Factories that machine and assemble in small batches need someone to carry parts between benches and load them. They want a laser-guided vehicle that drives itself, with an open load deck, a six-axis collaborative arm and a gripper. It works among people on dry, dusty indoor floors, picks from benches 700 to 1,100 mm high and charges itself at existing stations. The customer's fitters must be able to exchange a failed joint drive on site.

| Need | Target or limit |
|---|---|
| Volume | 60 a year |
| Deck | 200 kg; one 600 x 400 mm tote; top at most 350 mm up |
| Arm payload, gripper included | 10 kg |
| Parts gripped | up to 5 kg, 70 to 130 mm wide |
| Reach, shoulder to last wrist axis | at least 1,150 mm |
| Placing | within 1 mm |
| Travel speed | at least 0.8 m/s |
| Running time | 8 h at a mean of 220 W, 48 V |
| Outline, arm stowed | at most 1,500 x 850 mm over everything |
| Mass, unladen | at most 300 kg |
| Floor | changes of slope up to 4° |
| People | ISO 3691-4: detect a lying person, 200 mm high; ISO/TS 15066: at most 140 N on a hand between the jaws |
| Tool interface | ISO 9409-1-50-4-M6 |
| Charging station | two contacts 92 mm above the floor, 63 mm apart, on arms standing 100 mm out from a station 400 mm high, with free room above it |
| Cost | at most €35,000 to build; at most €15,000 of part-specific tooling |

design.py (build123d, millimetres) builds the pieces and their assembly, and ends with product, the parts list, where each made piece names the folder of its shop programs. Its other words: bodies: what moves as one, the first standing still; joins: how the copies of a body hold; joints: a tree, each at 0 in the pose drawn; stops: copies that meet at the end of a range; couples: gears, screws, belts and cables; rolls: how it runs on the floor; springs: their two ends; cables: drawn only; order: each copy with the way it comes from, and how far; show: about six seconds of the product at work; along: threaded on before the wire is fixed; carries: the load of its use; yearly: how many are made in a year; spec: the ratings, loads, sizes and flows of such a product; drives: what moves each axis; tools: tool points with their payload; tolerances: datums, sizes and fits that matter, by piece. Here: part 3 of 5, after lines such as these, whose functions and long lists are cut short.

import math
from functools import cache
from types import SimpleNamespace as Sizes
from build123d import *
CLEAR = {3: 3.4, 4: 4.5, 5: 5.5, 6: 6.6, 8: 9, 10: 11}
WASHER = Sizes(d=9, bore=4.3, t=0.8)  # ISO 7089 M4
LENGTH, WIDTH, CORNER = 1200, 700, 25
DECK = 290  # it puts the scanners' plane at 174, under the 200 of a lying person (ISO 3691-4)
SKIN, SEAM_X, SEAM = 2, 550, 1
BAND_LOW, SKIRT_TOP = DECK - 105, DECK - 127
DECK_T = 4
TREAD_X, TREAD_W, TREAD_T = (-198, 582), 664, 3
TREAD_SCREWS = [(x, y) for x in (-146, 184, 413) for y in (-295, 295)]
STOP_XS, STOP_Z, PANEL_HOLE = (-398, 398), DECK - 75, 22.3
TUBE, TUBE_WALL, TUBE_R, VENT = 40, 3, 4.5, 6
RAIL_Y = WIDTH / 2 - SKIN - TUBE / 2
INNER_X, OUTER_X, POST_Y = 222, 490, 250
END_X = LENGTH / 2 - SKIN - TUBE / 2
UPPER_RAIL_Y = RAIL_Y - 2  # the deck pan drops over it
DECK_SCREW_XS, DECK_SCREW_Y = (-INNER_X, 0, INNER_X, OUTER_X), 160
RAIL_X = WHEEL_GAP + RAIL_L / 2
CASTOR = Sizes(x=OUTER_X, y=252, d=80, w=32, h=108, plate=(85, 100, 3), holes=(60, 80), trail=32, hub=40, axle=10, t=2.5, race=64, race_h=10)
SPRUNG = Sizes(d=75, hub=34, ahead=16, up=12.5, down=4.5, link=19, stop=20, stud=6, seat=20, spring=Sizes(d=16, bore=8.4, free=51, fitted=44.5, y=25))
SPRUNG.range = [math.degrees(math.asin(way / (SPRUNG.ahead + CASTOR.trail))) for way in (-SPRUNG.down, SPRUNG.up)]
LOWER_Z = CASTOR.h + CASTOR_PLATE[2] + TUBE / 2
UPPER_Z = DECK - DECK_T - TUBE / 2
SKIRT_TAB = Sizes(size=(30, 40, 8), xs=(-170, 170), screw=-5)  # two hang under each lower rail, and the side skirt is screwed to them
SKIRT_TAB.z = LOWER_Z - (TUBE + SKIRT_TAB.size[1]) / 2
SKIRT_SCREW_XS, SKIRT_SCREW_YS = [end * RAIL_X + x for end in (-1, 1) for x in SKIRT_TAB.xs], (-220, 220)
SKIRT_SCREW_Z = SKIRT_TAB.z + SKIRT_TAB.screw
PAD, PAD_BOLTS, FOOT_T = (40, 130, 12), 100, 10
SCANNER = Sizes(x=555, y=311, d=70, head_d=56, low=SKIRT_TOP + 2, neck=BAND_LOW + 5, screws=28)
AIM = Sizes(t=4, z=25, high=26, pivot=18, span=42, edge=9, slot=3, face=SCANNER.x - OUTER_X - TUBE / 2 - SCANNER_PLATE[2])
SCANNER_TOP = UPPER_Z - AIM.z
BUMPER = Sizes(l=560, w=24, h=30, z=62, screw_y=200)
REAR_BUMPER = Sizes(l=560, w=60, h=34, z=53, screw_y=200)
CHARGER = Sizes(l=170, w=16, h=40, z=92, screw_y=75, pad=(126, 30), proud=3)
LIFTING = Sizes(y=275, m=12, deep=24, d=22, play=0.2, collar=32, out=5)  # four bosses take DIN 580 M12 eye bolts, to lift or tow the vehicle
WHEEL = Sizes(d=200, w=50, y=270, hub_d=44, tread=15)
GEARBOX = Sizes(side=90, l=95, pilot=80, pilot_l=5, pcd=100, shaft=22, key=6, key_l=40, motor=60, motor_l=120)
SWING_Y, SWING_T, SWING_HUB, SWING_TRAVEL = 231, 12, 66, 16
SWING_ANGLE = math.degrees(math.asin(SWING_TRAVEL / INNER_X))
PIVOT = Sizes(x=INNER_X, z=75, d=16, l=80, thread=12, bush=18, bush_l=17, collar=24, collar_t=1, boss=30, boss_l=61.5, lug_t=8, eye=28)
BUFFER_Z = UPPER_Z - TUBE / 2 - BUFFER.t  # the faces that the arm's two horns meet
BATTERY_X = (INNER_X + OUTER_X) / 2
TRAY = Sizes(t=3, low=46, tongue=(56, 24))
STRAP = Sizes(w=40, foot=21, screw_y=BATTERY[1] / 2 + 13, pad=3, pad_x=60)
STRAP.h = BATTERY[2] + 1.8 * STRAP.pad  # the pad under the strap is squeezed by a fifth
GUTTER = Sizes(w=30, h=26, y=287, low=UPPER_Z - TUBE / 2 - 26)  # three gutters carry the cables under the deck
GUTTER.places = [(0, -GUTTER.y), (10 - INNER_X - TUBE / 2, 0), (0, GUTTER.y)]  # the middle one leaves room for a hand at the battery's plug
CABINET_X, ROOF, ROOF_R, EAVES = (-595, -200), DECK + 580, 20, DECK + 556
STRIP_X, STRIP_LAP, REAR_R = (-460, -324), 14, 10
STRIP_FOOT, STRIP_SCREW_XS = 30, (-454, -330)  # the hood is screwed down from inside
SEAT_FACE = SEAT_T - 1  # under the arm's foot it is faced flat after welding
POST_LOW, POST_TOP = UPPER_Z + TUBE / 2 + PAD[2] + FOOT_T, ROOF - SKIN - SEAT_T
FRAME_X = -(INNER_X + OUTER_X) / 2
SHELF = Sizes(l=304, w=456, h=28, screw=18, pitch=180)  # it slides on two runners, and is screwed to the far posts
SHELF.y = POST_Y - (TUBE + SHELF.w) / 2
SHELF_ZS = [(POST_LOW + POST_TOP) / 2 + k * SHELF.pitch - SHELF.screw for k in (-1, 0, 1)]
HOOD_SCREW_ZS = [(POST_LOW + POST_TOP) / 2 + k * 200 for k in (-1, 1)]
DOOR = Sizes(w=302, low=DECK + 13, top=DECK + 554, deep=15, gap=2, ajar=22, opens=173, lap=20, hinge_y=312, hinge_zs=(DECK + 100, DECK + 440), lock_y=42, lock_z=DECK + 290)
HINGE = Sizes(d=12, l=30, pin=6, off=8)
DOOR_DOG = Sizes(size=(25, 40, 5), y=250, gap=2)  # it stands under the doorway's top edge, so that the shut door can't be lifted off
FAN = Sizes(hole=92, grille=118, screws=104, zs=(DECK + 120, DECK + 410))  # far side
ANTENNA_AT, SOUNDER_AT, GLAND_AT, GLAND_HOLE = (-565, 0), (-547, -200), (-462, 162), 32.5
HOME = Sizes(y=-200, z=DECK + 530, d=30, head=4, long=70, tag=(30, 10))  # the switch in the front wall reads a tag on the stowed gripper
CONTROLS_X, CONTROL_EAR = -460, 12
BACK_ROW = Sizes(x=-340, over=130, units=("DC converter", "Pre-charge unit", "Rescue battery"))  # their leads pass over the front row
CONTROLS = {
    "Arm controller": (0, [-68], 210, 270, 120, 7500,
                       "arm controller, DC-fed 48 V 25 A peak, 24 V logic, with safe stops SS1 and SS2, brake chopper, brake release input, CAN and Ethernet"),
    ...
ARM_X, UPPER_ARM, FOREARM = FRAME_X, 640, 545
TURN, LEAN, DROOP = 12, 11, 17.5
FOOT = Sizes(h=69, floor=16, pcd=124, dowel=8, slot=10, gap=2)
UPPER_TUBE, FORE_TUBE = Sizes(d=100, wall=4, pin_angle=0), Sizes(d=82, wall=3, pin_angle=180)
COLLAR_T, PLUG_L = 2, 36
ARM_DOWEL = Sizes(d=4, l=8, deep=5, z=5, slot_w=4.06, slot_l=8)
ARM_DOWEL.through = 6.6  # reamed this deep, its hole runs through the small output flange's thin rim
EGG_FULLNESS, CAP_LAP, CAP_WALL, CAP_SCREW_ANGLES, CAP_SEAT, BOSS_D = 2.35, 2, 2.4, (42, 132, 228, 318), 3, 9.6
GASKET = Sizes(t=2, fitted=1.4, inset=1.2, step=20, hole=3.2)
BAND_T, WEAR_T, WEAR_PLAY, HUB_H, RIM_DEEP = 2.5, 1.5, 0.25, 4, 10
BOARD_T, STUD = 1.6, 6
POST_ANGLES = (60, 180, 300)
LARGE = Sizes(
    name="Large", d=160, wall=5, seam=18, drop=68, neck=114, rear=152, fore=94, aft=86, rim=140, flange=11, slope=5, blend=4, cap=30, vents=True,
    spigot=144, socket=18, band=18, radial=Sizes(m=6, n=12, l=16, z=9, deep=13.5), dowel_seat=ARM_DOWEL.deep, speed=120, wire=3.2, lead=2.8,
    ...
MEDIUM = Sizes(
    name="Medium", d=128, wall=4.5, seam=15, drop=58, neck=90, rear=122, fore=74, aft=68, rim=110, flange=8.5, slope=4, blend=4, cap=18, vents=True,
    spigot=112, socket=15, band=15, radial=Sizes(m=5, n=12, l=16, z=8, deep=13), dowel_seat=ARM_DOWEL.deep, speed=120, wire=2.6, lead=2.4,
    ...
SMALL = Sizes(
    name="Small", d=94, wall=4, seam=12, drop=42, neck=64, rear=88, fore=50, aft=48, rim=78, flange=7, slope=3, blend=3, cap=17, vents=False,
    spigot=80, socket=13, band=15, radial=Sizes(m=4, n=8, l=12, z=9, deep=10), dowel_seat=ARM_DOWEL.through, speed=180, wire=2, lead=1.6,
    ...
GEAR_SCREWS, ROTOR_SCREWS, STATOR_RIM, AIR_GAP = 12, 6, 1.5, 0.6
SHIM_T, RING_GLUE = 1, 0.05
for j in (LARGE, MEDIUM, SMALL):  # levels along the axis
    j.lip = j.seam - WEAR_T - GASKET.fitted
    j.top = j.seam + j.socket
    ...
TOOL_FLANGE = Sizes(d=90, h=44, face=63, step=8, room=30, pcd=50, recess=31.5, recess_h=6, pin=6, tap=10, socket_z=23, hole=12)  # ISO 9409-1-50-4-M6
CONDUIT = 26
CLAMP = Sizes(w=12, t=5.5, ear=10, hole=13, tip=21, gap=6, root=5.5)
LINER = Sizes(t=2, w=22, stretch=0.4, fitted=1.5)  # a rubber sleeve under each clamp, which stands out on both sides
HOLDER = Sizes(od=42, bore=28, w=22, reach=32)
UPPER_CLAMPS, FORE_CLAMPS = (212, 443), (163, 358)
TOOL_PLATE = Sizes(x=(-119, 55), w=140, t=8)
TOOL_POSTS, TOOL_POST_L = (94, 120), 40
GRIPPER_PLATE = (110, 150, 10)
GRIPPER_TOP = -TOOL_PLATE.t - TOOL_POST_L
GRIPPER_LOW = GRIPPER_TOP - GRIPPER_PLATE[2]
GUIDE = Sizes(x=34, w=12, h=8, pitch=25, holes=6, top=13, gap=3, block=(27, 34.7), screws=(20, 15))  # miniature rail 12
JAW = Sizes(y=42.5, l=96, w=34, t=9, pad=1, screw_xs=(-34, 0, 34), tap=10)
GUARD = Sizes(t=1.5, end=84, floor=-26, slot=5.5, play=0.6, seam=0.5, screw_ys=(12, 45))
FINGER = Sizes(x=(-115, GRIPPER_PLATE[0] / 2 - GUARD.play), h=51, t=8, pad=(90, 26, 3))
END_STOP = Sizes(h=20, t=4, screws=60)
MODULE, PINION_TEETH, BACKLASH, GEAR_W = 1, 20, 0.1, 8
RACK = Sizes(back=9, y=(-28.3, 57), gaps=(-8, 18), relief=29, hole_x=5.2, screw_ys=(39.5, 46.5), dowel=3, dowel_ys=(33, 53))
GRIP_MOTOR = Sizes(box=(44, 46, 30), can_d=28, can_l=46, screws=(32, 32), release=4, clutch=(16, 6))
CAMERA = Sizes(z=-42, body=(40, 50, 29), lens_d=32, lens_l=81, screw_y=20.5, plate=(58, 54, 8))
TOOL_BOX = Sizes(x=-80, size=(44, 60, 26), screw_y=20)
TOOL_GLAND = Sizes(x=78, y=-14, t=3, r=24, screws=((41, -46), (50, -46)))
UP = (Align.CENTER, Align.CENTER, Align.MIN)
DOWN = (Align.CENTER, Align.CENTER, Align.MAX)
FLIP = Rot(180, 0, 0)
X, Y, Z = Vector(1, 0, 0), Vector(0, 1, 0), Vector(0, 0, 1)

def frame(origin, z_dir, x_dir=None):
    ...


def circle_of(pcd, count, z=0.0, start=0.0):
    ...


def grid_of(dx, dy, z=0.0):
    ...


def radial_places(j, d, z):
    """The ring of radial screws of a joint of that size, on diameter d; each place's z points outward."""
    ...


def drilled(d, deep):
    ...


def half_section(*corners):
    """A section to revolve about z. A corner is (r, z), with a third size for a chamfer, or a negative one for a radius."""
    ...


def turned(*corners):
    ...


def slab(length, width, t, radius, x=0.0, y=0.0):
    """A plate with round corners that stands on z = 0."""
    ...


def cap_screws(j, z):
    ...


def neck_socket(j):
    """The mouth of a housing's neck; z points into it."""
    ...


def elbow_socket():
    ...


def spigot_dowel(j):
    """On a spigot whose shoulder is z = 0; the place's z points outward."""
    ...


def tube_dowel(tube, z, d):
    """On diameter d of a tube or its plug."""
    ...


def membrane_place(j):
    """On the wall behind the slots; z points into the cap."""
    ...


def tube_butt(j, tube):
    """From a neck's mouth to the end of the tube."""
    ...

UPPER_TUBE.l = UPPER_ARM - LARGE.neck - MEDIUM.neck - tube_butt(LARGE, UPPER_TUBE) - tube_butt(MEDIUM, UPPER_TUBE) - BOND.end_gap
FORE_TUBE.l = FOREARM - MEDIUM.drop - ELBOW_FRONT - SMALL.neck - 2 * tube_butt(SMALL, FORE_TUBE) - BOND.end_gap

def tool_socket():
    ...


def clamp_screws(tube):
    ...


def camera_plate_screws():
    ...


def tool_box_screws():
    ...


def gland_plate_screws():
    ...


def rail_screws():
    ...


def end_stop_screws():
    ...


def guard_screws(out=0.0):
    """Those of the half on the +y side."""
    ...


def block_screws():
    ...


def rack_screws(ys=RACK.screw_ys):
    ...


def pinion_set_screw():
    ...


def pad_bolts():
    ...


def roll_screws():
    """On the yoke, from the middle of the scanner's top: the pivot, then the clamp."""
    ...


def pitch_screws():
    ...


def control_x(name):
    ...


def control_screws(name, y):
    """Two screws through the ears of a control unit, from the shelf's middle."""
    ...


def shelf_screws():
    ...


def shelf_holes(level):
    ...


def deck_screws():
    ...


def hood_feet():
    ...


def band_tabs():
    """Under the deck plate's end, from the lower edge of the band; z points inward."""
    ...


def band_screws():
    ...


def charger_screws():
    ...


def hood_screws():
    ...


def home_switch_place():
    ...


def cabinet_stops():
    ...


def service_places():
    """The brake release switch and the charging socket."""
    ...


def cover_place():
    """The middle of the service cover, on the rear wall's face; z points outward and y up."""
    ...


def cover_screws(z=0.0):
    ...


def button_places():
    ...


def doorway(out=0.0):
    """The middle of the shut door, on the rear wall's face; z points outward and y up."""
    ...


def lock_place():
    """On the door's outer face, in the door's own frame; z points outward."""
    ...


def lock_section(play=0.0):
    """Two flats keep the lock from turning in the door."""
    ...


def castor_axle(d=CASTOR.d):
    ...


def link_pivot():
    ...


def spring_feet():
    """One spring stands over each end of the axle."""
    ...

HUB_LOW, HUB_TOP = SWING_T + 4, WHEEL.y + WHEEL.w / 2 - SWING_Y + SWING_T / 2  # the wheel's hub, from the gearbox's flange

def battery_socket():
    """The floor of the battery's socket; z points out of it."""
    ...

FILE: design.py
def contact_edge(f):
    """It seats on z = 0, with x along it."""
    with BuildPart() as unit:
        Box(f.l, f.h, f.w, align=UP)
        fillet(unit.edges().filter_by(Axis.X).group_by(Axis.Z)[-1], f.h / 2 - 2)
        with Locations(*[Pos(side * f.screw_y, 0, 0) * FLIP for side in (-1, 1)]):
            drilled(5, 10)
    return unit.part


def charging_plate():
    """It seats on the skirt's inner face, z = 0, and its pad comes through."""
    c, (long, high) = CHARGER, CHARGER.pad
    with BuildPart() as unit:
        Box(c.l, c.h, c.w, align=DOWN)
        add(slab(long, high, SKIN + c.proud - 1, 3))
        with GridLocations(long / 2, 0, 2, 1):
            Box(long / 2 - 14, high - 10, SKIN + c.proud, align=UP)
        with GridLocations(2 * c.screw_y, 0, 2, 1):
            drilled(5, 10)
    return unit.part


def control_unit(name):
    """It stands on z = 0, with its terminals toward -x."""
    deep, wide, high = CONTROLS[name][2:5]
    with BuildPart() as unit:
        add(slab(deep, wide, high, 3, x=deep / 2))
        add(slab(0.6 * deep, wide + 2 * CONTROL_EAR, 2, 3, x=deep / 2))
        with Locations((0, 0, 32)):
            Box(16, wide - 8, high - 36, align=UP)
        with Locations((deep / 2, 0, high)):
            with GridLocations(0, 10, 1, int(wide // 10) - 1):
                Box(deep - 20, 4, 4, mode=Mode.SUBTRACT)  # cooling slots
        with Locations(*[(deep / 2, side * (wide + CONTROL_EAR) / 2, 2) for side in (-1, 1)]):
            drilled(CLEAR[4], 2)
    return unit.part


def panel_fitting(*head, d=22, long=13):
    """A button, antenna or gland: its head stands on the panel, and its thread goes through."""
    return turned(*head, (d / 2, 0), (d / 2, -long), (head[0][0], -long))


def stop_body():
    return panel_fitting((0, 1), (9.2, 1), (9.2, 8), (14.75, 8, 1), (14.75, 3), (23, 3), (23, 6), (26, 6, 1), (26, 0))


def stop_head():
    return turned((0, 23), (15, 21, -6), (15, 13), (9, 13), (9, 6), (0, 6))


def contact_block():
    """With its fixing ring, which screws up against the back of the panel."""
    with BuildPart() as block:
        add(slab(29.5, 29.5, 19 - SKIN, 2).moved(Pos(0, 0, -19)))
        drilled(22, 14)
        with Locations((0, 0, -19)):
            with GridLocations(10, 0, 2, 1):
                Box(9.7, 38, 28, align=DOWN)
    return block.part


def push_button():
    return panel_fitting((0, 14), (11, 14, 1), (11, 10), (14.75, 10, 1), (14.75, 0), long=30)


def key_switch():
    with BuildPart() as switch:
        add(panel_fitting((0, 18), (9, 18, 1), (9, 10), (14.75, 10, 1), (14.75, 0), long=30))
        with Locations((0, 0, 18)):
            Box(1.5, 8, 12, mode=Mode.SUBTRACT)
    return switch.part


def charging_socket():
    return panel_fitting((0, 16), (14, 16, 2), (14, 4), (16, 4, 1), (16, 0), long=30)


def home_switch():
    return panel_fitting((0, HOME.head), (HOME.d / 2 + 3, HOME.head, 1), (HOME.d / 2 + 3, 0), d=HOME.d, long=HOME.long)


def antenna():
    return panel_fitting((0, 14), (27, 12, -7), (27, 0))


def sounder():
    return panel_fitting((0, 9), (15, 9, 2), (15, 0), long=30)


def conduit_gland():
    return panel_fitting((CONDUIT / 2 + 0.2, 10), (19, 10, 2), (19, 0), d=32, long=11)


def filter_fan():
    """The grille seats on z = 0, and the fan goes through the panel."""
    with BuildPart() as fan:
        add(slab(FAN.grille, FAN.grille, 8, 5))
        Cylinder(FAN.hole / 2 - 1, 36, align=DOWN)
        with Locations((0, 0, 1)):
            drilled(FAN.hole - 8, 37)
        with Locations((0, 0, 4)):
            with GridLocations(0, 10, 1, 7):
                Box(0.6 * FAN.hole, 6, 8, mode=Mode.SUBTRACT)
        with Locations((0, 0, -10)):
            Cylinder(17, 26, align=DOWN)
            with PolarLocations(29, 7):
                Box(28, 2, 18, rotation=(35, 0, 0), align=DOWN)
        with Locations(*grid_of(FAN.screws, FAN.screws, 8)):
            drilled(CLEAR[4], 8)
    return fan.part


def hinge_half(upper):
    """A weld-on bullet hinge; each half has its weld nose toward +x."""
    h = HINGE
    with BuildPart() as half:
        Cylinder(h.d / 2, h.l, align=UP if upper else DOWN)
        Box(h.off, 5, h.l - 2, align=(Align.MIN, Align.CENTER, Align.MIN if upper else Align.MAX))
        Cylinder(h.pin / 2 + 0.05 * upper, 16 + upper, align=UP, mode=Mode.SUBTRACT if upper else Mode.ADD)
    return half.part


LOCK_L = DOOR.deep + DOOR.gap + SKIN


def lock_body():
    with BuildPart() as body:
        revolve(half_section((0, 3), (10.5, 3, 1), (10.5, 0), (0, 0)), Axis.Z)
        extrude(lock_section(), amount=0.5 - LOCK_L)
        Hole(5.05)
    return body.part


def lock_plug():
    with BuildPart() as plug:
        revolve(half_section((0, 3), (5, 3), (5, -LOCK_L), (0, -LOCK_L)), Axis.Z)
        with Locations(Pos(0, 0, -LOCK_L) * FLIP):
            drilled(4, 7)
        with Locations((0, 0, 3)):
            Box(1.5, 7, 12, mode=Mode.SUBTRACT)
    return plug.part


def lock_cam():
    with BuildPart() as cam:
        with BuildSketch(Plane.XY.offset(-LOCK_L)):
            with Locations((0, 12)):
                SlotCenterToCenter(24, 15, 90)
            Circle(CLEAR[4] / 2, mode=Mode.SUBTRACT)
        extrude(amount=-2)
    return cam.part


# ======== Where each piece goes, what it moves with, and in which order it is put there

PLACES, SCREWS, BODIES = {}, {}, {"chassis": []}
JOINS, JOINTS, COUPLES, STOPS, SPRINGS, DRIVES, WHEELS, HOUSINGS = [], [], [], [], [], [], [], []


def xyz(vector):
    return [round(c, 5) + 0.0 for c in vector]


def point(place, x=0.0, y=0.0, z=0.0):
    return (place * Pos(x, y, z)).position


def toward(place, x=0.0, y=0.0, z=1.0):
    return point(place, x, y, z) - place.position


def under(places, z):
    """The same places at another level, turned over: for screws that go in from below."""
    return [Pos(p.position.X, p.position.Y, z) * FLIP for p in places]


def joint(name, on, moves, place, kind="hinge", **words):
    JOINTS.append({"name": name, "type": kind, "on": on, "moves": moves, "at": xyz(place.position), "axis": xyz(toward(place)), **words})


class Bench:
    """One sub-assembly: its steps, the frame that its places are given in, and the body that its pieces move with."""

    def __init__(self, body="chassis", origin=Location()):
        self.body, self.origin, self.steps = body, origin, []

    def new(self, name, place=Location(), body=None):
        PLACES.setdefault(name, []).append(self.origin * place)
        copy = f"{name}-{len(PLACES[name])}"
        BODIES.setdefault(body or self.body, []).append(copy)
        return copy

    def step(self, copies, way=None, travel=300, path=None):
        words = {"from": xyz(toward(self.origin, *way)), "travel": travel} if way is not None else {}
        if path:
            words = {"path": [xyz(toward(self.origin, *move)) for move in path]}
        self.steps.append({"put": copies, **words})

    def put(self, name, place=Location(), way=None, body=None, **words):
        """Places one copy. A word such as weld=[copies] joins it to those."""
        copy = self.new(name, place, body)
        self.step([copy], way, **{k: words.pop(k) for k in ("travel", "path") if k in words})
        JOINS.extend([copy, other, kind] for kind, others in words.items() for other in others)
        return copy

    def row(self, name, places, body=None, travel=40, then=None):
        """Places several copies, each along its own z; then is the rest of their way out."""
        copies, ways = [self.new(name, place, body) for place in places], {}
        for copy, place in zip(copies, places):
            ways.setdefault(tuple(xyz(toward(place))), []).append(copy)
        for way, together in ways.items():
            self.step(together, Vector(way), travel, then and [Vector(way) * travel, *then])
        return copies

    def screws(self, kind, m, length, places, body=None, then=None, lock=True):
        """All get thread lock, but those near plastics that it would crack and those of the joints' caps."""
        name = f"{kind} screw M{m}x{length}" + ", thread lock" * lock
        SCREWS[name] = (kind, m, length)
        return self.row(name, places, body, length + (3 if then else 12), then)

    def rivet_nuts(self, m, into, places):
        JOINS.extend([nut, into, "crimp"] for nut in self.row(f"Rivet nut M{m}", places, travel=20))

    def dowel(self, place, deep, *into):
        JOINS.extend([pin, piece, "press"] for pin in self.row("Arm dowel", [place * Pos(0, 0, -deep)], travel=20) for piece in into)

    def take(self, name, other, way=None, **words):
        self.steps.append({"group": name, "steps": other.steps})
        self.step(["@" + name], way, **words)


SIDES = {"right": -1, "left": 1}
ALONG_Y, UPRIGHT, HALF_TURN = Rot(0, 0, 90), Rot(0, 90, 0), Rot(0, 0, 180)
line = Bench()

def weld_chassis(b):
    """MIG fillet welds in a jig."""
    cross = {x: b.put("Lower cross tube", Pos(x, 0, LOWER_Z) * ALONG_Y, Z) for x in (-OUTER_X, -INNER_X, INNER_X)}
    rails = {(end, side): b.put("Lower rail", Pos(end * RAIL_X, side * RAIL_Y, LOWER_Z), side * Y, weld=[cross[x] for x in cross if x * end > 0])
             for end in (-1, 1) for side in (-1, 1)}
    ends = {end: b.put("End tube", Rot(0, 0, 90 - 90 * end) * Pos(END_X, 0, LOWER_Z) * ALONG_Y, end * X, weld=[rails[end, -1], rails[end, 1]]) for end in (-1, 1)}
    for side in (-1, 1):
        for end, tube in ends.items():
            b.put("Lifting boss", frame((end * LENGTH / 2, side * LIFTING.y, LOWER_Z), end * X), end * X, weld=[tube])
        b.put("Castor plate", Pos(-CASTOR.x, side * CASTOR.y, CASTOR.h) * HALF_TURN, -Z, weld=[rails[-1, side], cross[-OUTER_X], ends[-1]])
    for y in (-SWING_Y, SWING_Y):
        for side in (-1, 1):
            b.put("Pivot lug", frame((PIVOT.x, y + side * (PIVOT.l - PIVOT.lug_t) / 2, PIVOT.z), -Y, X), -Z, weld=[cross[PIVOT.x]])
    posts = {x: [b.put("Chassis post", Pos(x, side * POST_Y, (LOWER_Z + UPPER_Z) / 2) * Rot(0, 0, 180 * (x > 0)) * UPRIGHT, Z, weld=[cross[x]]) for side in (-1, 1)] for x in cross}
    upper = {x: b.put("Upper cross tube", Pos(x, 0, UPPER_Z) * ALONG_Y, Z, weld=posts[x]) for x in posts}
    upper_rails = {side: b.put("Upper rail", Pos(0, side * UPPER_RAIL_Y, UPPER_Z), side * Y, weld=upper.values()) for side in (-1, 1)}
    upper |= {x: b.put("Upper cross tube", Pos(x, 0, UPPER_Z) * ALONG_Y, Z, weld=upper_rails.values()) for x in (0, OUTER_X)}
    tray = b.put("Battery tray", Pos(BATTERY_X, 0, TRAY.low), -Z, weld=[cross[INNER_X], upper[OUTER_X]])
    for x, y in GUTTER.places:
        b.put("Cable gutter", Pos(x, y, GUTTER.low), -X, travel=900, weld=[tube for at, tube in upper.items() if abs(at - x) <= INNER_X + TUBE / 2])
    for side in (-1, 1):
        b.put("Scanner plate", Rot(0, 0, 90 + 90 * side) * frame((OUTER_X + TUBE / 2, -SCANNER.y, UPPER_Z), X, Y), -side * X, weld=[upper[-side * OUTER_X], upper_rails[side]])
        for x in (-OUTER_X, -INNER_X):
            b.put("Cabinet pad", Pos(x, side * POST_Y, UPPER_Z + TUBE / 2), Z, weld=[upper[x]])
    for (end, side), rail in rails.items():
        for x in SKIRT_TAB.xs:
            b.put("Skirt tab", frame((end * RAIL_X + x, side * (RAIL_Y + TUBE / 2), SKIRT_TAB.z), -side * Y, side * X), -Z, travel=60, weld=[rail])
    for side in (-1, 1):  # the rivet nuts are set after coating
        b.rivet_nuts(5, ends[side], [frame((side * (END_X + TUBE / 2), y, LOWER_Z), side * X) for y in SKIRT_SCREW_YS])
        b.rivet_nuts(5, upper_rails[side], [Pos(x, side * UPPER_RAIL_Y, DECK - DECK_T) for x in STRIP_SCREW_XS])
    for x in DECK_SCREW_XS:
        b.rivet_nuts(5, upper[x], [Pos(x, side * DECK_SCREW_Y, DECK - DECK_T) for side in (-1, 1)])
    b.rivet_nuts(5, tray, [Pos(BATTERY_X, side * STRAP.screw_y, TRAY.low + TRAY.t) for side in (-1, 1)])
    for side in (-1, 1):
        b.put("Battery pad", Pos(BATTERY_X + side * STRAP.pad_x, 0, TRAY.low + TRAY.t), Z, glue=[tray])
    return upper


def fit_castor(b, name, place, sprung=False):
    fork, wheel = f"{name} fork", f"{name} wheel"
    kind, axle, carrier = ("Sprung castor", castor_axle(SPRUNG.d), f"{name} link") if sprung else ("Castor", castor_axle(), fork)
    parts = [b.new(f"{kind} plate and race", place), b.new(f"{kind} fork", place, fork), b.new(f"{kind} wheel", place * axle, wheel)]
    joint(f"{name} swivel", b.body, fork, place)
    if sprung:
        parts.append(b.new("Sprung castor link", place, carrier))
        joint(carrier, fork, carrier, place * link_pivot(), range=SPRUNG.range)
        STOPS.extend({"joint": carrier, "at": end, "between": [parts[3], parts[1]]} for end in SPRUNG.range)
        for foot in spring_feet():
            parts.append(b.new("Castor spring", place * foot, fork))
            SPRINGS.append({"copy": parts[-1], "from": [fork, xyz(point(place * foot, z=SPRUNG.spring.fitted))], "to": [carrier, xyz(point(place * foot))]})
    b.step(parts, -Z)
    b.screws("Cap", 8, 12, [place * p for p in under(grid_of(*CASTOR.holes), -CASTOR.plate[2])])
    joint(wheel, carrier, wheel, place * axle * FLIP)
    WHEELS.append([wheel, parts[2]])


def fit_wheel_drive(name, side, upper_tubes):
    arm, wheel, y = f"{name} swing arm", f"{name} wheel", side * SWING_Y
    pivot, flange = frame((PIVOT.x, y, PIVOT.z), side * Y, X), frame((0, y - side * SWING_T / 2, WHEEL.d / 2), side * Y, X)
    castor = Pos(CASTOR.x, side * CASTOR.y, CASTOR.h)
    rear, front = [line.put("Rubber stop", Pos(x, y, BUFFER_Z), -Z, travel=40, glue=[upper_tubes[x]]) for x in (0, OUTER_X)]
    joint(arm, "chassis", arm, frame(pivot.position, -Y), range=[-SWING_ANGLE, SWING_ANGLE])  # it swings only as the floor does
    b = Bench(arm)
    plate = b.put("Swing arm", frame((0, y, WHEEL.d / 2), -Y, X))
    boss = b.put("Pivot boss", pivot, side * Y, weld=[plate])
    b.put("Castor seat", castor, -Z, weld=[plate])
    for end, turn in ((1, Location()), (-1, FLIP)):
        b.put("Pivot bush", pivot * turn * Pos(0, 0, PIVOT.boss_l / 2), end * side * Y, press=[boss])
    fit_castor(b, f"front {name} castor", castor, sprung=True)
    unit = [b.new("Wheel gearbox", flange), b.new("Wheel motor", flange * Pos(0, 0, -GEARBOX.l)), b.new("Wheel shaft", flange, wheel)]
    b.step(unit, -side * Y)
    b.screws("Cap", 6, 25, [flange * p for p in circle_of(GEARBOX.pcd, 4, SWING_T, 45)])
    line.take(f"{name} drive", b, -Z, travel=400)
    line.put("Pivot screw", pivot * Pos(0, 0, PIVOT.l / 2), side * Y)
    line.row("Pivot nut", [pivot * FLIP * Pos(0, 0, PIVOT.l / 2)], travel=30)
    line.put("Parallel key", flange, X, wheel, travel=40)
    tyre = line.put("Drive wheel", flange, side * Y, wheel)
    line.put("Shaft end washer", flange * Pos(0, 0, HUB_TOP), side * Y, wheel)
    line.screws("Cap", 8, 20, [flange * Pos(0, 0, HUB_TOP + 3)], wheel)
    joint(wheel, arm, wheel, frame(flange.position, Y))
    STOPS.extend([{"joint": arm, "at": -SWING_ANGLE, "between": [plate, rear]}, {"joint": arm, "at": SWING_ANGLE, "between": [plate, front]}])
    DRIVES.append({"joint": wheel, "by": [unit[1], unit[2]], "rated": 35, "peak": 100, "speed": 575, "brake": True})
    WHEELS.append([wheel, tyre])


def fit_stop_button(b, place, path):
    name, out = f"stop button {len(PLACES.get('Stop button', [])) + 1}", toward(place)
    parts = [b.new("Stop button", place), b.new("Stop button head", place, name)]
    b.step(parts, out)
    b.put("Stop contact block", place, path=path)
    joint(name, "chassis", name, place * FLIP, "slide", range=[0, 5], holds_by=parts)


def fit_scanner(name, place):
    b = Bench(origin=place)
    b.put("Laser scanner")
    b.put("Scanner bracket", way=Z)
    b.screws("Cap", 4, 10, grid_of(SCANNER.screws, SCANNER.screws, AIM.t), lock=False)
    b.put("Scanner yoke", way=Z)
    b.row("Washer M4", pitch_screws())
    b.screws("Cap", 4, 10, [p * Pos(0, 0, WASHER.t) for p in pitch_screws()])
    line.take(name, b, toward(place, 1, 0, 0))
    line.row("Washer M4", [place * p for p in roll_screws()], travel=100)
    line.screws("Cap", 4, 12, [place * p * Pos(0, 0, WASHER.t) for p in roll_screws()], then=[toward(place, 100, 0, 0)])


def fit_skins():
    for turn, name, edge, f in ((Location(), "Front skirt", "Contact edge", BUMPER), (HALF_TURN, "Rear skirt", "Rear contact edge", REAR_BUMPER)):
        line.put("Side skirt", turn * Pos(0, -WIDTH / 2, 0), toward(turn, 0, -1, 0))
        line.screws("Button", 5, 10, [turn * frame((x, -WIDTH / 2, SKIRT_SCREW_Z), -Y) for x in SKIRT_SCREW_XS])
        b = Bench(origin=turn * Pos(LENGTH / 2, 0, 0))
        b.put("Skirt ledge", Pos(0, 0, SKIRT_TOP - SKIN), Z, weld=[b.put(name)])
        b.put(edge, frame((0, 0, f.z), X, Y), X)
        b.screws("Button", 5, 10, [frame((-SKIN, side * f.screw_y, f.z), -X) for side in (-1, 1)])
        if f is REAR_BUMPER:
            b.put("Charging plate", frame((-SKIN, 0, CHARGER.z), X, Y), -X)
            b.screws("Button", 5, 10, charger_screws())
        line.take(name.lower(), b, toward(turn, 1, 0, 0))
        line.screws("Button", 5, 12, [turn * frame((LENGTH / 2, y, LOWER_Z), X) for y in SKIRT_SCREW_YS])
    b, band = Bench(), Pos(LENGTH / 2, 0, BAND_LOW)
    deck = b.put("Deck plate", Pos(0, 0, DECK))
    for turn in (Location(), HALF_TURN):  # welded from inside
        b.put("Band side", turn * frame((0, -WIDTH / 2, BAND_LOW), -Y, X), -Z, weld=[deck])
        for tab in band_tabs():
            b.put("Band tab", turn * band * tab, -Z, weld=[deck])
    line.take("deck", b, Z)
    line.screws("Countersunk", 5, 16, [Pos(0, 0, DECK) * p for p in deck_screws()])
    for turn, end in ((Location(), "front"), (HALF_TURN, "rear")):
        fit_scanner(f"{end} scanner", turn * Pos(SCANNER.x, -SCANNER.y, SCANNER_TOP))
        line.put("Band end", turn * band, toward(turn, 1, 0, 0))
        line.screws("Button", 5, 10, [turn * band * p for p in band_screws()])
    for side in (-1, 1):
        for x in STOP_XS:
            fit_stop_button(line, frame((x, side * WIDTH / 2, STOP_Z), side * Y, X), [-side * 84 * Y, 300 * Z])


def fit_cabinet_frame():
    b, middle = Bench(), (POST_LOW + POST_TOP) / 2
    seat = Pos(FRAME_X, 0, POST_TOP)
    top = b.put("Arm seat", seat)
    corners = [(x, side) for x in (-OUTER_X, -INNER_X) for side in (-1, 1)]
    posts = {(x, side): b.put("Cabinet post", frame((x, side * POST_Y, middle), X, -side * Z), -Z, weld=[top]) for x, side in corners}
    for side in (-1, 1):
        for z in SHELF_ZS:
            heel = Pos(FRAME_X, side * (POST_Y - TUBE / 2), z) * Rot(0, 0, 90 - 90 * side) * FLIP
            b.put("Shelf runner", heel, -side * Y, travel=60, weld=[posts[-OUTER_X, side], posts[-INNER_X, side]])
    for (x, side), post in posts.items():
        b.put("Cabinet foot", Pos(x, side * POST_Y, POST_LOW - FOOT_T), -Z, weld=[post])
        b.rivet_nuts(5, post, [frame((x, POST_Y - TUBE / 2, z + SHELF.screw), -Y) for z in SHELF_ZS if side > 0])
        b.rivet_nuts(5, post, [frame((x + TUBE / 2, side * POST_Y, z), X) for z in HOOD_SCREW_ZS if x == -INNER_X])
    for place in circle_of(FOOT.pcd, 2, SEAT_FACE - 12):
        b.put("Foot dowel", seat * place, Z, press=[top])
    b.put("Arm foot", ARM_FOOT, Z)
    b.screws("Cap", 10, 35, [seat * p for p in under(circle_of(FOOT.pcd, 4, 0, 45), 0)])
    line.take("cabinet frame", b, Z)
    line.screws("Cap", 10, 20, [Pos(x, side * POST_Y, POST_LOW) * p for x, side in corners for p in pad_bolts()])
    for level, name in enumerate(("Lower shelf", "Middle shelf", "Upper shelf")):
        b = Bench(origin=Pos(FRAME_X, SHELF.y, SHELF_ZS[level]))
        b.rivet_nuts(4, b.put(name), shelf_holes(level))
        for control, unit in CONTROLS.items():
            for y in unit[1] * (unit[0] == level):
                b.put(control, Pos(control_x(control) - FRAME_X, y - SHELF.y, SKIN), Z)
                b.screws("Cap", 4, 12, [Pos(0, 0, SKIN + 2) * p for p in control_screws(control, y)])
        line.take(name.lower(), b, -X, travel=500)
        for end, place in zip((-1, 1), shelf_screws()):
            line.screws("Button", 5, 12, [b.origin * place], then=[25 * Z, end * 150 * X])


def fit_hood():
    b, strip_x = Bench(), sum(STRIP_X) / 2
    rear = b.put("Cabinet rear wall")
    near = b.put("Cabinet side strip", frame((strip_x, SKIN - WIDTH / 2, DECK), -Y, X), X, weld=[rear])  # stitch welded inside
    fan_wall = frame((strip_x, WIDTH / 2 - SKIN, DECK), Y, -X)
    far = b.put("Cabinet fan strip", fan_wall, X, weld=[rear])
    roof = b.put("Cabinet roof", Pos(0, 0, ROOF), Z, weld=[rear, near, far])
    b.put("Roof gable", Pos(CABINET_X[1] - SKIN, 0, ROOF - SKIN), X, weld=[roof])
    hinge = Pos(CABINET_X[0] - HINGE.off, DOOR.hinge_y, 0)
    for z in DOOR.hinge_zs:
        b.put("Hinge pin half", hinge * Pos(0, 0, z), -X, weld=[rear])
    b.put("Door seal", doorway(), -X, glue=[rear])
    for z in FAN.zs:
        b.rivet_nuts(4, far, [fan_wall * Pos(0, z - DECK, 0) * p for p in grid_of(FAN.screws, FAN.screws)])
        b.put("Filter fan", fan_wall * Pos(0, z - DECK, 0), Y)
        b.screws("Button", 4, 20, [fan_wall * Pos(0, z - DECK, 0) * p for p in grid_of(FAN.screws, FAN.screws, 8)], lock=False)
    for place in cabinet_stops():
        fit_stop_button(b, place, [-60 * toward(place), -600 * Z])
    on_roof = [(name, Pos(*at, ROOF)) for name, at in (("Antenna", ANTENNA_AT), ("Sounder", SOUNDER_AT), ("Conduit gland", GLAND_AT))]
    b.rivet_nuts(5, rear, [cover_place() * p for p in cover_screws()])
    for name, place in on_roof + [("Push button", place) for place in button_places()] + list(zip(("Brake release switch", "Charging socket"), service_places())):
        b.row(name, [place], travel=60)
        b.row("Gland nut" if name == "Conduit gland" else "Panel nut", [place * FLIP * Pos(0, 0, SKIN)])
    line.take("hood", b, Z, travel=700)
    line.screws("Cap", 5, 16, [Pos(0, 0, DECK + SKIN) * p for p in hood_feet()])
    b = Bench()
    b.put("Cabinet front wall")
    b.row("Home switch", [home_switch_place()], travel=100)
    b.row("Home switch nut", [home_switch_place() * FLIP * Pos(0, 0, SKIN)], travel=100)
    line.take("front wall", b, X)  # with it and the tread plate off, an unplugged shelf slides out over the deck
    line.screws("Button", 5, 12, hood_screws())

    ajar = hinge * Rot(0, 0, -DOOR.ajar) * hinge.inverse()
    leaf = doorway(DOOR.deep + DOOR.gap) * Rot(0, 180, 0)
    b, lock = Bench("door", ajar), leaf * lock_place()
    door = b.put("Door", leaf)
    for z in DOOR.hinge_zs:
        b.put("Hinge socket half", hinge * Pos(0, 0, z) * Rot(0, 0, -90), Y, weld=[door])
    long, high, _ = DOOR_DOG.size
    b.put("Door dog", frame((point(leaf, z=SKIN).X + long / 2, DOOR_DOG.y, DOOR.top - DOOR.lap - DOOR_DOG.gap - high / 2), -Y, X), X, weld=[door])
    barrel = [b.new("Lock body", lock), b.new("Lock plug", lock, "lock")]
    b.step(barrel, -X)
    b.row("Lock nut", [lock * FLIP * Pos(0, 0, SKIN)])
    b.put("Lock cam", lock, X, "lock")  # it sits on a square on the plug's end
    b.screws("Cap", 4, 8, [lock * FLIP * Pos(0, 0, LOCK_L + 2)], "lock")
    line.take("door", b, path=[20 * Z, -300 * X])
    joint("door", "chassis", "door", hinge * Pos(0, 0, DOOR.hinge_zs[0]) * FLIP, range=[-DOOR.ajar, DOOR.opens - DOOR.ajar], holds_by="hand")
    joint("lock", "door", "lock", ajar * lock * FLIP, range=[0, 90], holds_by=barrel)


def close_socket(j, mouth, body, band="seam band"):
    """Radial screws through a neck into the spigot, and the rubber band that hides them."""
    b = Bench(body, mouth)
    b.screws("Countersunk", j.radial.m, j.radial.l, radial_places(j, j.seat - 0.8, j.radial.z))
    # The band is a closed ring: it waits on the neck while the links are mated, and is then pulled over the screws
    line.steps += b.steps + [{"put": [b.new(f"{j.name} {band}")], "in_place": "opened"}]


def fit_cap(j, body, origin):
    """The caps go on last, once the wires from the necks are plugged in."""
    b, cap = Bench(body, origin), Pos(0, 0, -j.rear - GASKET.fitted) * FLIP
    lid = Bench(body, origin * cap)
    shell = lid.put(f"{j.name} cap")
    lid.put(f"{j.name} cap gasket", Pos(0, 0, -GASKET.t), -Z, travel=40, glue=[shell])  # gasket and membrane are self-adhesive
    if j.vents:
        lid.put("Vent membrane", membrane_place(j), path=[j.rim / 2 * X, -60 * Z], glue=[shell])
    b.take(shell.lower(), lid, -Z, travel=100)
    b.screws("Cap", 3, 10, [cap * p for p in cap_screws(j, CAP_SEAT)], then=[-60 * Z], lock=False)
    line.steps += b.steps


def build_joint(axis, body, output_body, mouth):
    """One joint module; mouth is the socket that its output flange goes into."""
    j, origin, name = axis.size, axis.frame, axis.name
    rotor_body, n, g = f"{name} rotor", j.name, j.gear
    spin = origin.inverse() * mouth * Pos(0, 0, -j.seam)
    rotor = Bench(rotor_body, origin)
    unit = [rotor.new(f"{n} reducer case", body=body), rotor.new(f"{n} reducer output", spin, output_body), rotor.new(f"{n} reducer input")]
    rotor.step(unit)
    shaft = rotor.put(f"{n} rotor shaft", way=-Z)
    rotor.screws("Cap", g.in_m, j.screws.rotor, under(circle_of(g.in_pcd, ROTOR_SCREWS), j.input - j.shaft.hub))
    magnets = rotor.put(f"{n} magnet rotor", Pos(0, 0, j.stack - j.motor.stack - 2), -Z, glue=[shaft])
    seat = Pos(0, 0, j.floor - j.bearing.w)
    rings = [rotor.new(f"Bearing {j.bearing.name} inner ring", seat), rotor.new(f"Bearing {j.bearing.name} outer ring", seat, body)]
    rotor.step(rings, -Z)

    motor = Bench(body, origin)
    can = motor.put(f"{n} motor housing")
    coils = motor.put(f"{n} stator", way=Z, glue=[can])
    motor.take(f"{name} rotor", rotor, Z)
    JOINS.extend([[rings[0], shaft, "press"], [rings[1], can, "glue"]])  # retaining compound

    b = Bench(body, origin)
    housing = b.put(f"{n} joint housing")
    b.take(f"{name} motor", motor, Z)
    b.screws("Cap", g.m, j.screws.gear, circle_of(g.pcd, GEAR_SCREWS, g.ft, 180 / GEAR_SCREWS))
    b.put(f"{n} seam gasket", Pos(0, 0, j.lip), Z, glue=[housing])
    b.put(f"{n} wear ring", Pos(0, 0, j.seam - WEAR_T), Z)  # the next link's neck then shuts it in
    output = Bench(output_body, origin)
    flange = output.put(f"{n} output flange", spin)
    tube = output.put(f"{n} cable tube", way=-Z, press=[flange])
    output.dowel(spin * Pos(0, 0, j.seam) * spigot_dowel(j), ARM_DOWEL.deep, flange)
    b.take(f"{name} output", output, Z)
    b.screws("Cap", g.m, j.screws.out, [spin * p for p in circle_of(g.out_pcd, g.out_n, g.face + j.screws.grip)], output_body)
    back = Pos(0, 0, j.back) * FLIP
    b.step([b.new(f"{n} brake", back), b.new(f"{n} brake disc", back, rotor_body)], -Z)
    b.screws("Cap", 3, j.brake.screw, [back * p for p in circle_of(j.brake.pcd, 3, j.brake.h)])
    posts, kit = circle_of(j.board.pcd, 3, 0, POST_ANGLES[0]), j.board.name
    # Hub and bearing are pressed on, and both rings bonded with a medium retaining compound: a puller takes them off again to reach the brake
    encoder, end = Bench(rotor_body, origin), Pos(0, 0, j.hub_end)
    hub = encoder.put(f"{kit} encoder hub", end)
    encoder.put(f"{kit} motor encoder ring", end, -Z, glue=[hub])
    b.take(f"{name} encoder hub", encoder, -Z)
    rings = [b.new(f"Bearing {j.tube.bearing.name} inner ring", end, output_body), b.new(f"Bearing {j.tube.bearing.name} outer ring", end, rotor_body)]
    b.step(rings, -Z)
    JOINS.extend([[hub, shaft, "press"], [rings[0], tube, "press"]])
    b.row("Reader shim", under(posts, j.back))
    b.row(f"Standoff M3x{j.posts[0]}", under(posts, j.back - SHIM_T))
    b.put(f"{kit} encoder reader", Pos(0, 0, j.reader - BOARD_T), -Z)
    b.row(f"Standoff M3x{j.posts[1]}", under(posts, j.reader - BOARD_T))
    b.put(f"{kit} ring shim", Pos(0, 0, j.hub_end - SHIM_T), -Z, output_body)
    b.put(f"{kit} output encoder ring", Pos(0, 0, j.tube_end), -Z, output_body, glue=[tube])
    b.put(f"{kit} driver board", Pos(0, 0, j.board_z) * FLIP, -Z)
    b.screws("Cap", 3, 6, under(posts, j.board_z - BOARD_T))
    HOUSINGS.append((j, body, origin))

    turning = origin if output_body == axis.moves else origin * FLIP
    joint(name, axis.on, axis.moves, turning, range=axis.range)
    joint(rotor_body, body, rotor_body, turning)
    COUPLES.append({"follows": rotor_body, "drive": name, "ratio": -g.ratio if output_body == axis.moves else g.ratio, "between": [unit[2], unit[1]], "unit": True})
    DRIVES.append({"joint": name, "by": [coils, magnets], "rated": g.rated, "peak": g.peak, "speed": j.speed, "brake": True})
    return b


def bond_tube(name, body, tube, first, second, clamps):
    """A tube with its clamps' liners, and a flange bonded into each end and dowelled once the glue has set; first and second are (joint size, neck mouth)."""
    b, (j, mouth) = Bench(body), first
    middle = b.put(f"{name} tube", mouth * FLIP * Pos(0, 0, tube_butt(j, tube)))
    liners = [b.put(f"{name} clamp liner", place * Pos(0, 0, -LINER.w / 2), toward(place), travel=tube.l) for place in clamps]
    for j, mouth in (first, second):
        flange = b.put(f"{j.name} tube flange", mouth, toward(mouth), glue=[middle])
        b.dowel(mouth * tube_dowel(tube, -tube_butt(j, tube) - PLUG_L / 2, tube.d), ARM_DOWEL.l, flange, middle)
        b.dowel(mouth * spigot_dowel(j), ARM_DOWEL.deep, flange)
    line.take(f"{name.lower()} tube", b, -toward(first[1]), travel=200)
    close_socket(*first, body)
    return zip(liners, clamps)


def fit_clamp(name, body, tube, copy, place):
    b = Bench(body, place)
    b.put(f"{name} clamp saddle", HALF_TURN, -Y, travel=80, clamp=[copy])
    b.put(f"{name} clamp cap", way=Y, travel=80, clamp=[copy])
    b.put("Conduit holder", Pos(tube.d / 2 + CLAMP.hole + HOLDER.reach, 0, 0), X, travel=80)
    b.screws("Cap", 5, 25, clamp_screws(tube))
    line.steps += b.steps


ARM_FOOT = Pos(ARM_X, 0, POST_TOP + SEAT_FACE)
AHEAD, ASIDE = X.rotate(Axis.Z, TURN), Y.rotate(Axis.Z, TURN)
UPPER_WAY = AHEAD * math.sin(math.radians(LEAN)) + Z * math.cos(math.radians(LEAN))
FORE_WAY = AHEAD * math.cos(math.radians(DROOP)) - Z * math.sin(math.radians(DROOP))


def into(mouth, j, neck):
    """The frame of a joint whose output goes into that mouth."""
    return frame(point(mouth, z=-j.seam), toward(mouth), neck)


def onto(at, j, output, neck):
    """The frame of a housing whose axis crosses its neck's axis there."""
    return frame(at + output * j.drop, output, neck)


# The ranges are each joint's own. The controller narrows them to keep the arm and its tool clear of themselves
# and of the vehicle, and within the conduit's slack
FOOT_MOUTH = ARM_FOOT * Pos(0, 0, FOOT.h) * FLIP
J1 = Sizes(name="J1", size=LARGE, frame=into(FOOT_MOUTH, LARGE, -ASIDE), on="chassis", moves="shoulder", range=[-175 - TURN, 175 - TURN])
J2 = Sizes(name="J2", size=LARGE, frame=into(J1.frame * neck_socket(LARGE), LARGE, UPPER_WAY), on="shoulder", moves="upper arm", range=[LEAN - 175, LEAN + 175])
SHOULDER_AT = point(J2.frame, z=-LARGE.drop)
BEND = 90 + DROOP - LEAN
J3 = Sizes(name="J3", size=MEDIUM, frame=onto(SHOULDER_AT + UPPER_WAY * UPPER_ARM, MEDIUM, ASIDE, -UPPER_WAY), on="upper arm", moves="forearm", range=[-160 - BEND, 160 - BEND])
ELBOW_AT = point(J3.frame, z=MEDIUM.seam + MEDIUM.neck)
ELBOW = onto(ELBOW_AT, MEDIUM, FORE_WAY, -ASIDE)
J4 = Sizes(name="J4", size=SMALL, frame=onto(ELBOW_AT + FORE_WAY * FOREARM, SMALL, -ASIDE, -FORE_WAY), on="forearm", moves="wrist 1", range=[-175, 175])
J5 = Sizes(name="J5", size=SMALL, frame=onto(point(J4.frame, z=SMALL.seam + SMALL.neck), SMALL, AHEAD, ASIDE), on="wrist 1", moves="wrist 2", range=[-175, 175])
J6 = Sizes(name="J6", size=SMALL, frame=onto(point(J5.frame, z=SMALL.seam + SMALL.neck), SMALL, -Z, -AHEAD), on="wrist 2", moves="hand", range=[-180, 180])
STOWED = {"J1": 15.8, "J2": -44.5, "J3": 63, "J4": 17.5, "J5": -62.2, "J6": 0}  # the gripper's tag then stands 7 from the home switch
FLANGE = frame(point(J6.frame, z=SMALL.seam), -Z, AHEAD)
TOOL = FLANGE * Pos(0, 0, TOOL_FLANGE.h) * FLIP
UPPER_CLAMP_PLACES = [frame(SHOULDER_AT + UPPER_WAY * s, UPPER_WAY, UPPER_WAY.cross(ASIDE)) for s in UPPER_CLAMPS]
FORE_CLAMP_PLACES = [frame(ELBOW_AT + FORE_WAY * s, FORE_WAY, FORE_WAY.cross(ASIDE)) for s in FORE_CLAMPS]


def neck_of(axis):
    return axis.frame * neck_socket(axis.size)


def stack_arm():
    line.take("J1", build_joint(J1, "shoulder", "chassis", FOOT_MOUTH), Z)
    close_socket(LARGE, FOOT_MOUTH, "chassis", "foot band")
    line.take("J2", build_joint(J2, "upper arm", "shoulder", neck_of(J1)), -ASIDE)
    close_socket(LARGE, neck_of(J1), "shoulder")
    upper = bond_tube("Upper arm", "upper arm", UPPER_TUBE, (LARGE, neck_of(J2)), (MEDIUM, neck_of(J3)), UPPER_CLAMP_PLACES)
    elbow_neck = ELBOW * neck_socket(MEDIUM)
    line.take("J3", build_joint(J3, "upper arm", "forearm", elbow_neck), UPPER_WAY)
    close_socket(MEDIUM, neck_of(J3), "upper arm")
    line.put("Elbow housing", ELBOW, ASIDE, "forearm")
    close_socket(MEDIUM, elbow_neck, "forearm")
    fore = bond_tube("Forearm", "forearm", FORE_TUBE, (SMALL, ELBOW * elbow_socket()), (SMALL, neck_of(J4)), FORE_CLAMP_PLACES)
    for axis, mouth, way in ((J4, neck_of(J5), FORE_WAY), (J5, neck_of(J6), -ASIDE), (J6, FLANGE, AHEAD)):
        line.take(axis.name, build_joint(axis, axis.on, axis.moves, mouth), way)
        close_socket(SMALL, neck_of(axis), axis.on)
    b = Bench("hand", FLANGE)
    b.put("Sealing plug", Pos(0, 0, TOOL_FLANGE.h - TOOL_FLANGE.recess_h), Z, press=[b.put("Tool flange")])
    b.row("Tool socket", [tool_socket()])
    line.take("tool flange", b, -Z)
    close_socket(SMALL, FLANGE, "hand")
    for housing in HOUSINGS + [(MEDIUM, "forearm", ELBOW)]:
        fit_cap(*housing)
    for name, tube, liners in (("Upper arm", UPPER_TUBE, upper), ("Forearm", FORE_TUBE, fore)):
        for liner, place in liners:
            fit_clamp(name, name.lower(), tube, liner, place)


def build_gripper():
    """One pinion moves two racks, each on a jaw that runs on both rails."""
    servo, on_top, low, carrier_z = Bench("hand", TOOL), Pos(0, 0, GRIPPER_TOP), Pos(0, 0, GRIPPER_LOW), GRIPPER_LOW - GUIDE.top
    unit = [servo.new("Gripper servo", on_top), servo.new("Gripper servo shaft", on_top, "pinion")]
    servo.step(unit)
    hub = Pos(0, 0, carrier_z + JAW.pad)
    servo.put("Pinion key", on_top, X, "pinion", travel=40)
    pinion = servo.put("Pinion", hub, -Z, "pinion")
    servo.screws("Set", 4, 5, [hub * pinion_set_screw()], "pinion")
    b = Bench("hand", TOOL)
    b.put("Gripper plate", low)
    b.take("gripper servo", servo, Z)
    b.screws("Countersunk", 4, 16, under(grid_of(*GRIP_MOTOR.screws), GRIPPER_LOW))
    for place in grid_of(*TOOL_POSTS):
        b.put("Gripper post", on_top * place, Z)
    b.screws("Countersunk", 5, 20, under(grid_of(*TOOL_POSTS), GRIPPER_LOW))
    for x in (-GUIDE.x, GUIDE.x):
        b.put("Guide rail", low * Pos(x, 0, 0), -Z)
        b.screws("Cap", 3, 12, under([Pos(x, 0, 0) * p for p in rail_screws()], GRIPPER_LOW - GUIDE.h + 4.5))
    shut, wide = GUIDE.block[1] / 2 - JAW.y, (GRIPPER_PLATE[1] - GUIDE.block[1]) / 2 - JAW.y
    pitch_r, blocks, carriers = MODULE * PINION_TEETH / 2, {}, {}
    for name, side in SIDES.items():
        jaw, turn, y = f"{name} jaw", Rot(0, 0, 90 - 90 * side), side * (JAW.y + JAW.w / 2)
        blocks[name] = [b.put("Guide carriage", low * Pos(x, side * JAW.y, 0), side * Y, jaw) for x in (-GUIDE.x, GUIDE.x)]
        stop = b.put("End stop", turn * frame((0, GRIPPER_PLATE[1] / 2, GRIPPER_LOW + GRIPPER_PLATE[2] / 2), Y, -X), side * Y)
        b.screws("Cap", 4, 12, [turn * low * p * Pos(0, 0, END_STOP.t) for p in end_stop_screws()])
        slide, carrier = Bench(jaw, TOOL), turn * Pos(0, JAW.y, carrier_z)
        plate = slide.put("Jaw carrier", carrier)
        for place in rack_screws(RACK.dowel_ys):
            slide.put("Rack dowel", carrier * place * Pos(0, 0, -8), Z, travel=40, press=[plate])
        rack = slide.put("Rack", turn * Pos(pitch_r, 0, carrier_z), Z)
        slide.screws("Cap", 3, 16, [carrier * p for p in under(rack_screws(), -JAW.t)])
        finger = slide.put("Jaw finger", frame((0, y + FINGER.t * (side > 0), carrier_z - JAW.t / 2), -Y, X), side * Y)
        slide.screws("Countersunk", 4, 16, [frame((x, y + side * FINGER.t, carrier_z - JAW.t / 2), side * Y) for x in JAW.screw_xs])
        slide.put("Jaw pad", frame((0, y, carrier_z - FINGER.h + FINGER.pad[1] / 2 + 2), -side * Y, X), -Z, glue=[finger])
        b.steps.append({"group": jaw, "steps": slide.steps})
        carriers[jaw] = carrier
        joint(jaw, "hand", jaw, TOOL * turn * frame((0, JAW.y, carrier_z), Y), "slide", range=[shut, wide])
        COUPLES.append({"follows": jaw, "drive": "grip", "ratio": math.radians(pitch_r), "between": [rack, pinion]})
        STOPS.append({"joint": jaw, "at": wide, "between": [blocks[name][0], stop]})
    b.step(["@" + jaw for jaw in carriers], -Z)  # each rack lies over the other jaw, so both go up together
    for jaw, carrier in carriers.items():
        b.screws("Cap", 3, 12, [carrier * p for p in under(block_screws(), -JAW.t)], jaw)
    for side in SIDES.values():
        half = Rot(0, 0, 90 - 90 * side) * low
        guard = b.put("Gripper guard", half, side * Y)
        b.screws("Button", 3, 8, [half * p for p in guard_screws(GUARD.t)])
    b.put("Home tag", low * frame((0, GUARD.end + GUARD.t, (GUARD.floor + GUARD.t + GRIPPER_PLATE[2]) / 2), Y), Y, glue=[guard])
    STOPS.extend({"joint": f"{name} jaw", "at": shut, "between": [blocks["left"][0], blocks["right"][0]]} for name in SIDES)
    joint("grip", "hand", "pinion", TOOL * hub, range=[math.degrees(shut / pitch_r), math.degrees(wide / pitch_r)])
    # The worm locks itself, so a stop drops nothing. The clutch behind it slips at 2.2 N m at most, which is 110 N on each jaw, under 140 (ISO/TS 15066),
    # whatever the driver does, and lets the fingers be pulled apart by hand. But a jaw that presses alone gets all 220 N, which is over 140:
    # each rack has yet to get a slipping link to its jaw
    DRIVES.append({"joint": "grip", "by": unit, "rated": 2, "peak": 2.2, "speed": 180})
    return b


def fit_tool():
    b, t, h = Bench("hand", TOOL), TOOL_PLATE.t, TOOL_GLAND
    plate = b.put("Tool plate")
    b.put("Centring ring", Pos(0, 0, -t), Z, press=[plate])
    b.put("Tool dowel", Pos(TOOL_FLANGE.pcd / 2, 0, -7), Z, press=[plate])
    b.put("Tool junction box", Pos(TOOL_BOX.x, 0, 0), Z)
    b.screws("Cap", 4, 16, under(tool_box_screws(), -t))
    seat = frame((camera_plate_screws()[0].position.X + CAMERA.plate[2] / 2, 0, -t), -X, Z)
    b.put("Camera plate", seat, -Z)
    b.screws("Cap", 4, 16, camera_plate_screws())
    b.put("Camera", seat * Pos(CAMERA.z + t, 0, 0), X)
    b.screws("Cap", 3, 12, [seat * Pos(CAMERA.z + t, side * CAMERA.screw_y, CAMERA.plate[2]) for side in (-1, 1)])
    b.put("Gland plate", way=Z)
    b.screws("Cap", 4, 10, [Pos(0, 0, h.t) * p for p in gland_plate_screws()])
    b.row("Conduit gland", [Pos(h.x, h.y, h.t)])
    b.row("Gland nut", [Pos(h.x, h.y, 0) * FLIP])
    hand = Bench("hand", TOOL)
    hand.take("tool plate", b, -Z)
    hand.screws("Cap", 6, 16, under(circle_of(TOOL_FLANGE.pcd, 4, 0, 45), -t))
    hand.take("gripper", build_gripper(), -Z)
    hand.screws("Cap", 5, 16, grid_of(*TOOL_POSTS))
    line.steps += hand.steps


upper_tubes = weld_chassis(line)
for name, side in SIDES.items():
    fit_castor(line, f"rear {name} castor", Pos(-CASTOR.x, side * CASTOR.y, CASTOR.h))
    fit_wheel_drive(name, side, upper_tubes)
TRAY_FLOOR = Pos(BATTERY_X, 0, TRAY.low + TRAY.t)
pack = line.put("Battery", TRAY_FLOOR * Pos(0, 0, STRAP.pad), Z)
line.put("Battery plug", TRAY_FLOOR * Pos(0, 0, STRAP.pad) * battery_socket(), path=[-130 * X, 300 * Z], snap=[pack])
strap = Bench(origin=TRAY_FLOOR)
strap.put("Battery pad", Pos(0, 0, STRAP.h - STRAP.pad), -Z, glue=[strap.put("Battery strap")])
line.take("battery strap", strap, Z)
line.screws("Cap", 5, 12, [TRAY_FLOOR * Pos(0, side * STRAP.screw_y, SKIN) for side in (-1, 1)])
fit_skins()
fit_cabinet_frame()
fit_hood()

line.put("Tread plate", Pos(0, 0, DECK), path=[20 * Z, 40 * X, 700 * Z])
line.screws("Countersunk", 4, 8, [Pos(x, y, DECK + TREAD_T) for x, y in TREAD_SCREWS])
stack_arm()
fit_tool()
line.put("Service cover", cover_place(), -X)  # last, once the arm's and the tool's leads are on their terminals
line.screws("Button", 5, 12, [cover_place() * p for p in cover_screws(SKIN)])


# ======== Cables but for the conduit

CABLES, TAKEN = [], {}
RED, BLUE, DARK, PALE, ORANGE = "red rubber", "blue rubber", "black rubber", "grey rubber", "orange rubber"


def lay(d, finish, *legs):
    """A cable along straight runs with bends of over three diameters. Each leg is a body and its corners."""
    corners = [(body, Vector(at)) for body, *points in legs for at in points]
    ways = [(b - a).normalized() for (_, a), (_, b) in zip(corners, corners[1:])]
    through = [(*corners[0], ways[0])]
    for (body, at), before, after in zip(corners[1:], ways, ways[1:]):
        cut = 3.15 * d * math.tan(math.radians(before.get_angle(after)) / 2)
        for stop in ((body, at - before * cut, before), (body, at + after * cut, after)):
            if (stop[1] - through[-1][1]).length > 0.5:
                through.append(stop)
    if (corners[-1][1] - through[-1][1]).length < 0.5:
        through.pop()
    through.append((*corners[-1], ways[-1]))
    CABLES.append({"d": d, "finish": finish, "through": [[body, xyz(at), xyz(way)] for body, at, way in through]})


def terminal(name, copy=0):
    """The next free terminal of a control unit."""
    level, ys, _, wide, high = CONTROLS[name][:5]
    k = TAKEN[name, copy] = TAKEN.get((name, copy), -1) + 1
    across = int((wide - 8) // 12)
    return Vector(control_x(name) - 8, ys[copy] + (k % across - (across - 1) / 2) * 12, SHELF_ZS[level] + SKIN + 39 + k // across * 10)


def riser(end):
    """Cables climb in lanes between the frame and the rear wall."""
    return Vector(-OUTER_X - TUBE / 2 - 12 - len(CABLES) % 6 * 8, end.Y, end.Z)


def way_in(end):
    """From the riser to a terminal."""
    if end.X < CONTROLS_X:
        return [riser(end), end]
    foot = end - 19 * X
    over = Vector(foot.X, foot.Y, SHELF_ZS[1] + BACK_ROW.over)
    return [riser(over), over, foot, end]


def link(d, finish, first, second):
    lay(d, finish, ("chassis", *way_in(first)[::-1], *way_in(second)))


def feed(d, finish, end, *corners, start=None):
    """From a device, along its corners, to the riser and a terminal."""
    last = Vector(corners[-1])
    lane = [riser(last)] if len(corners) == 1 or last.X > -OUTER_X else []
    lay(d, finish, *([start] if start else []), ("chassis", *corners, *lane, *way_in(end)))
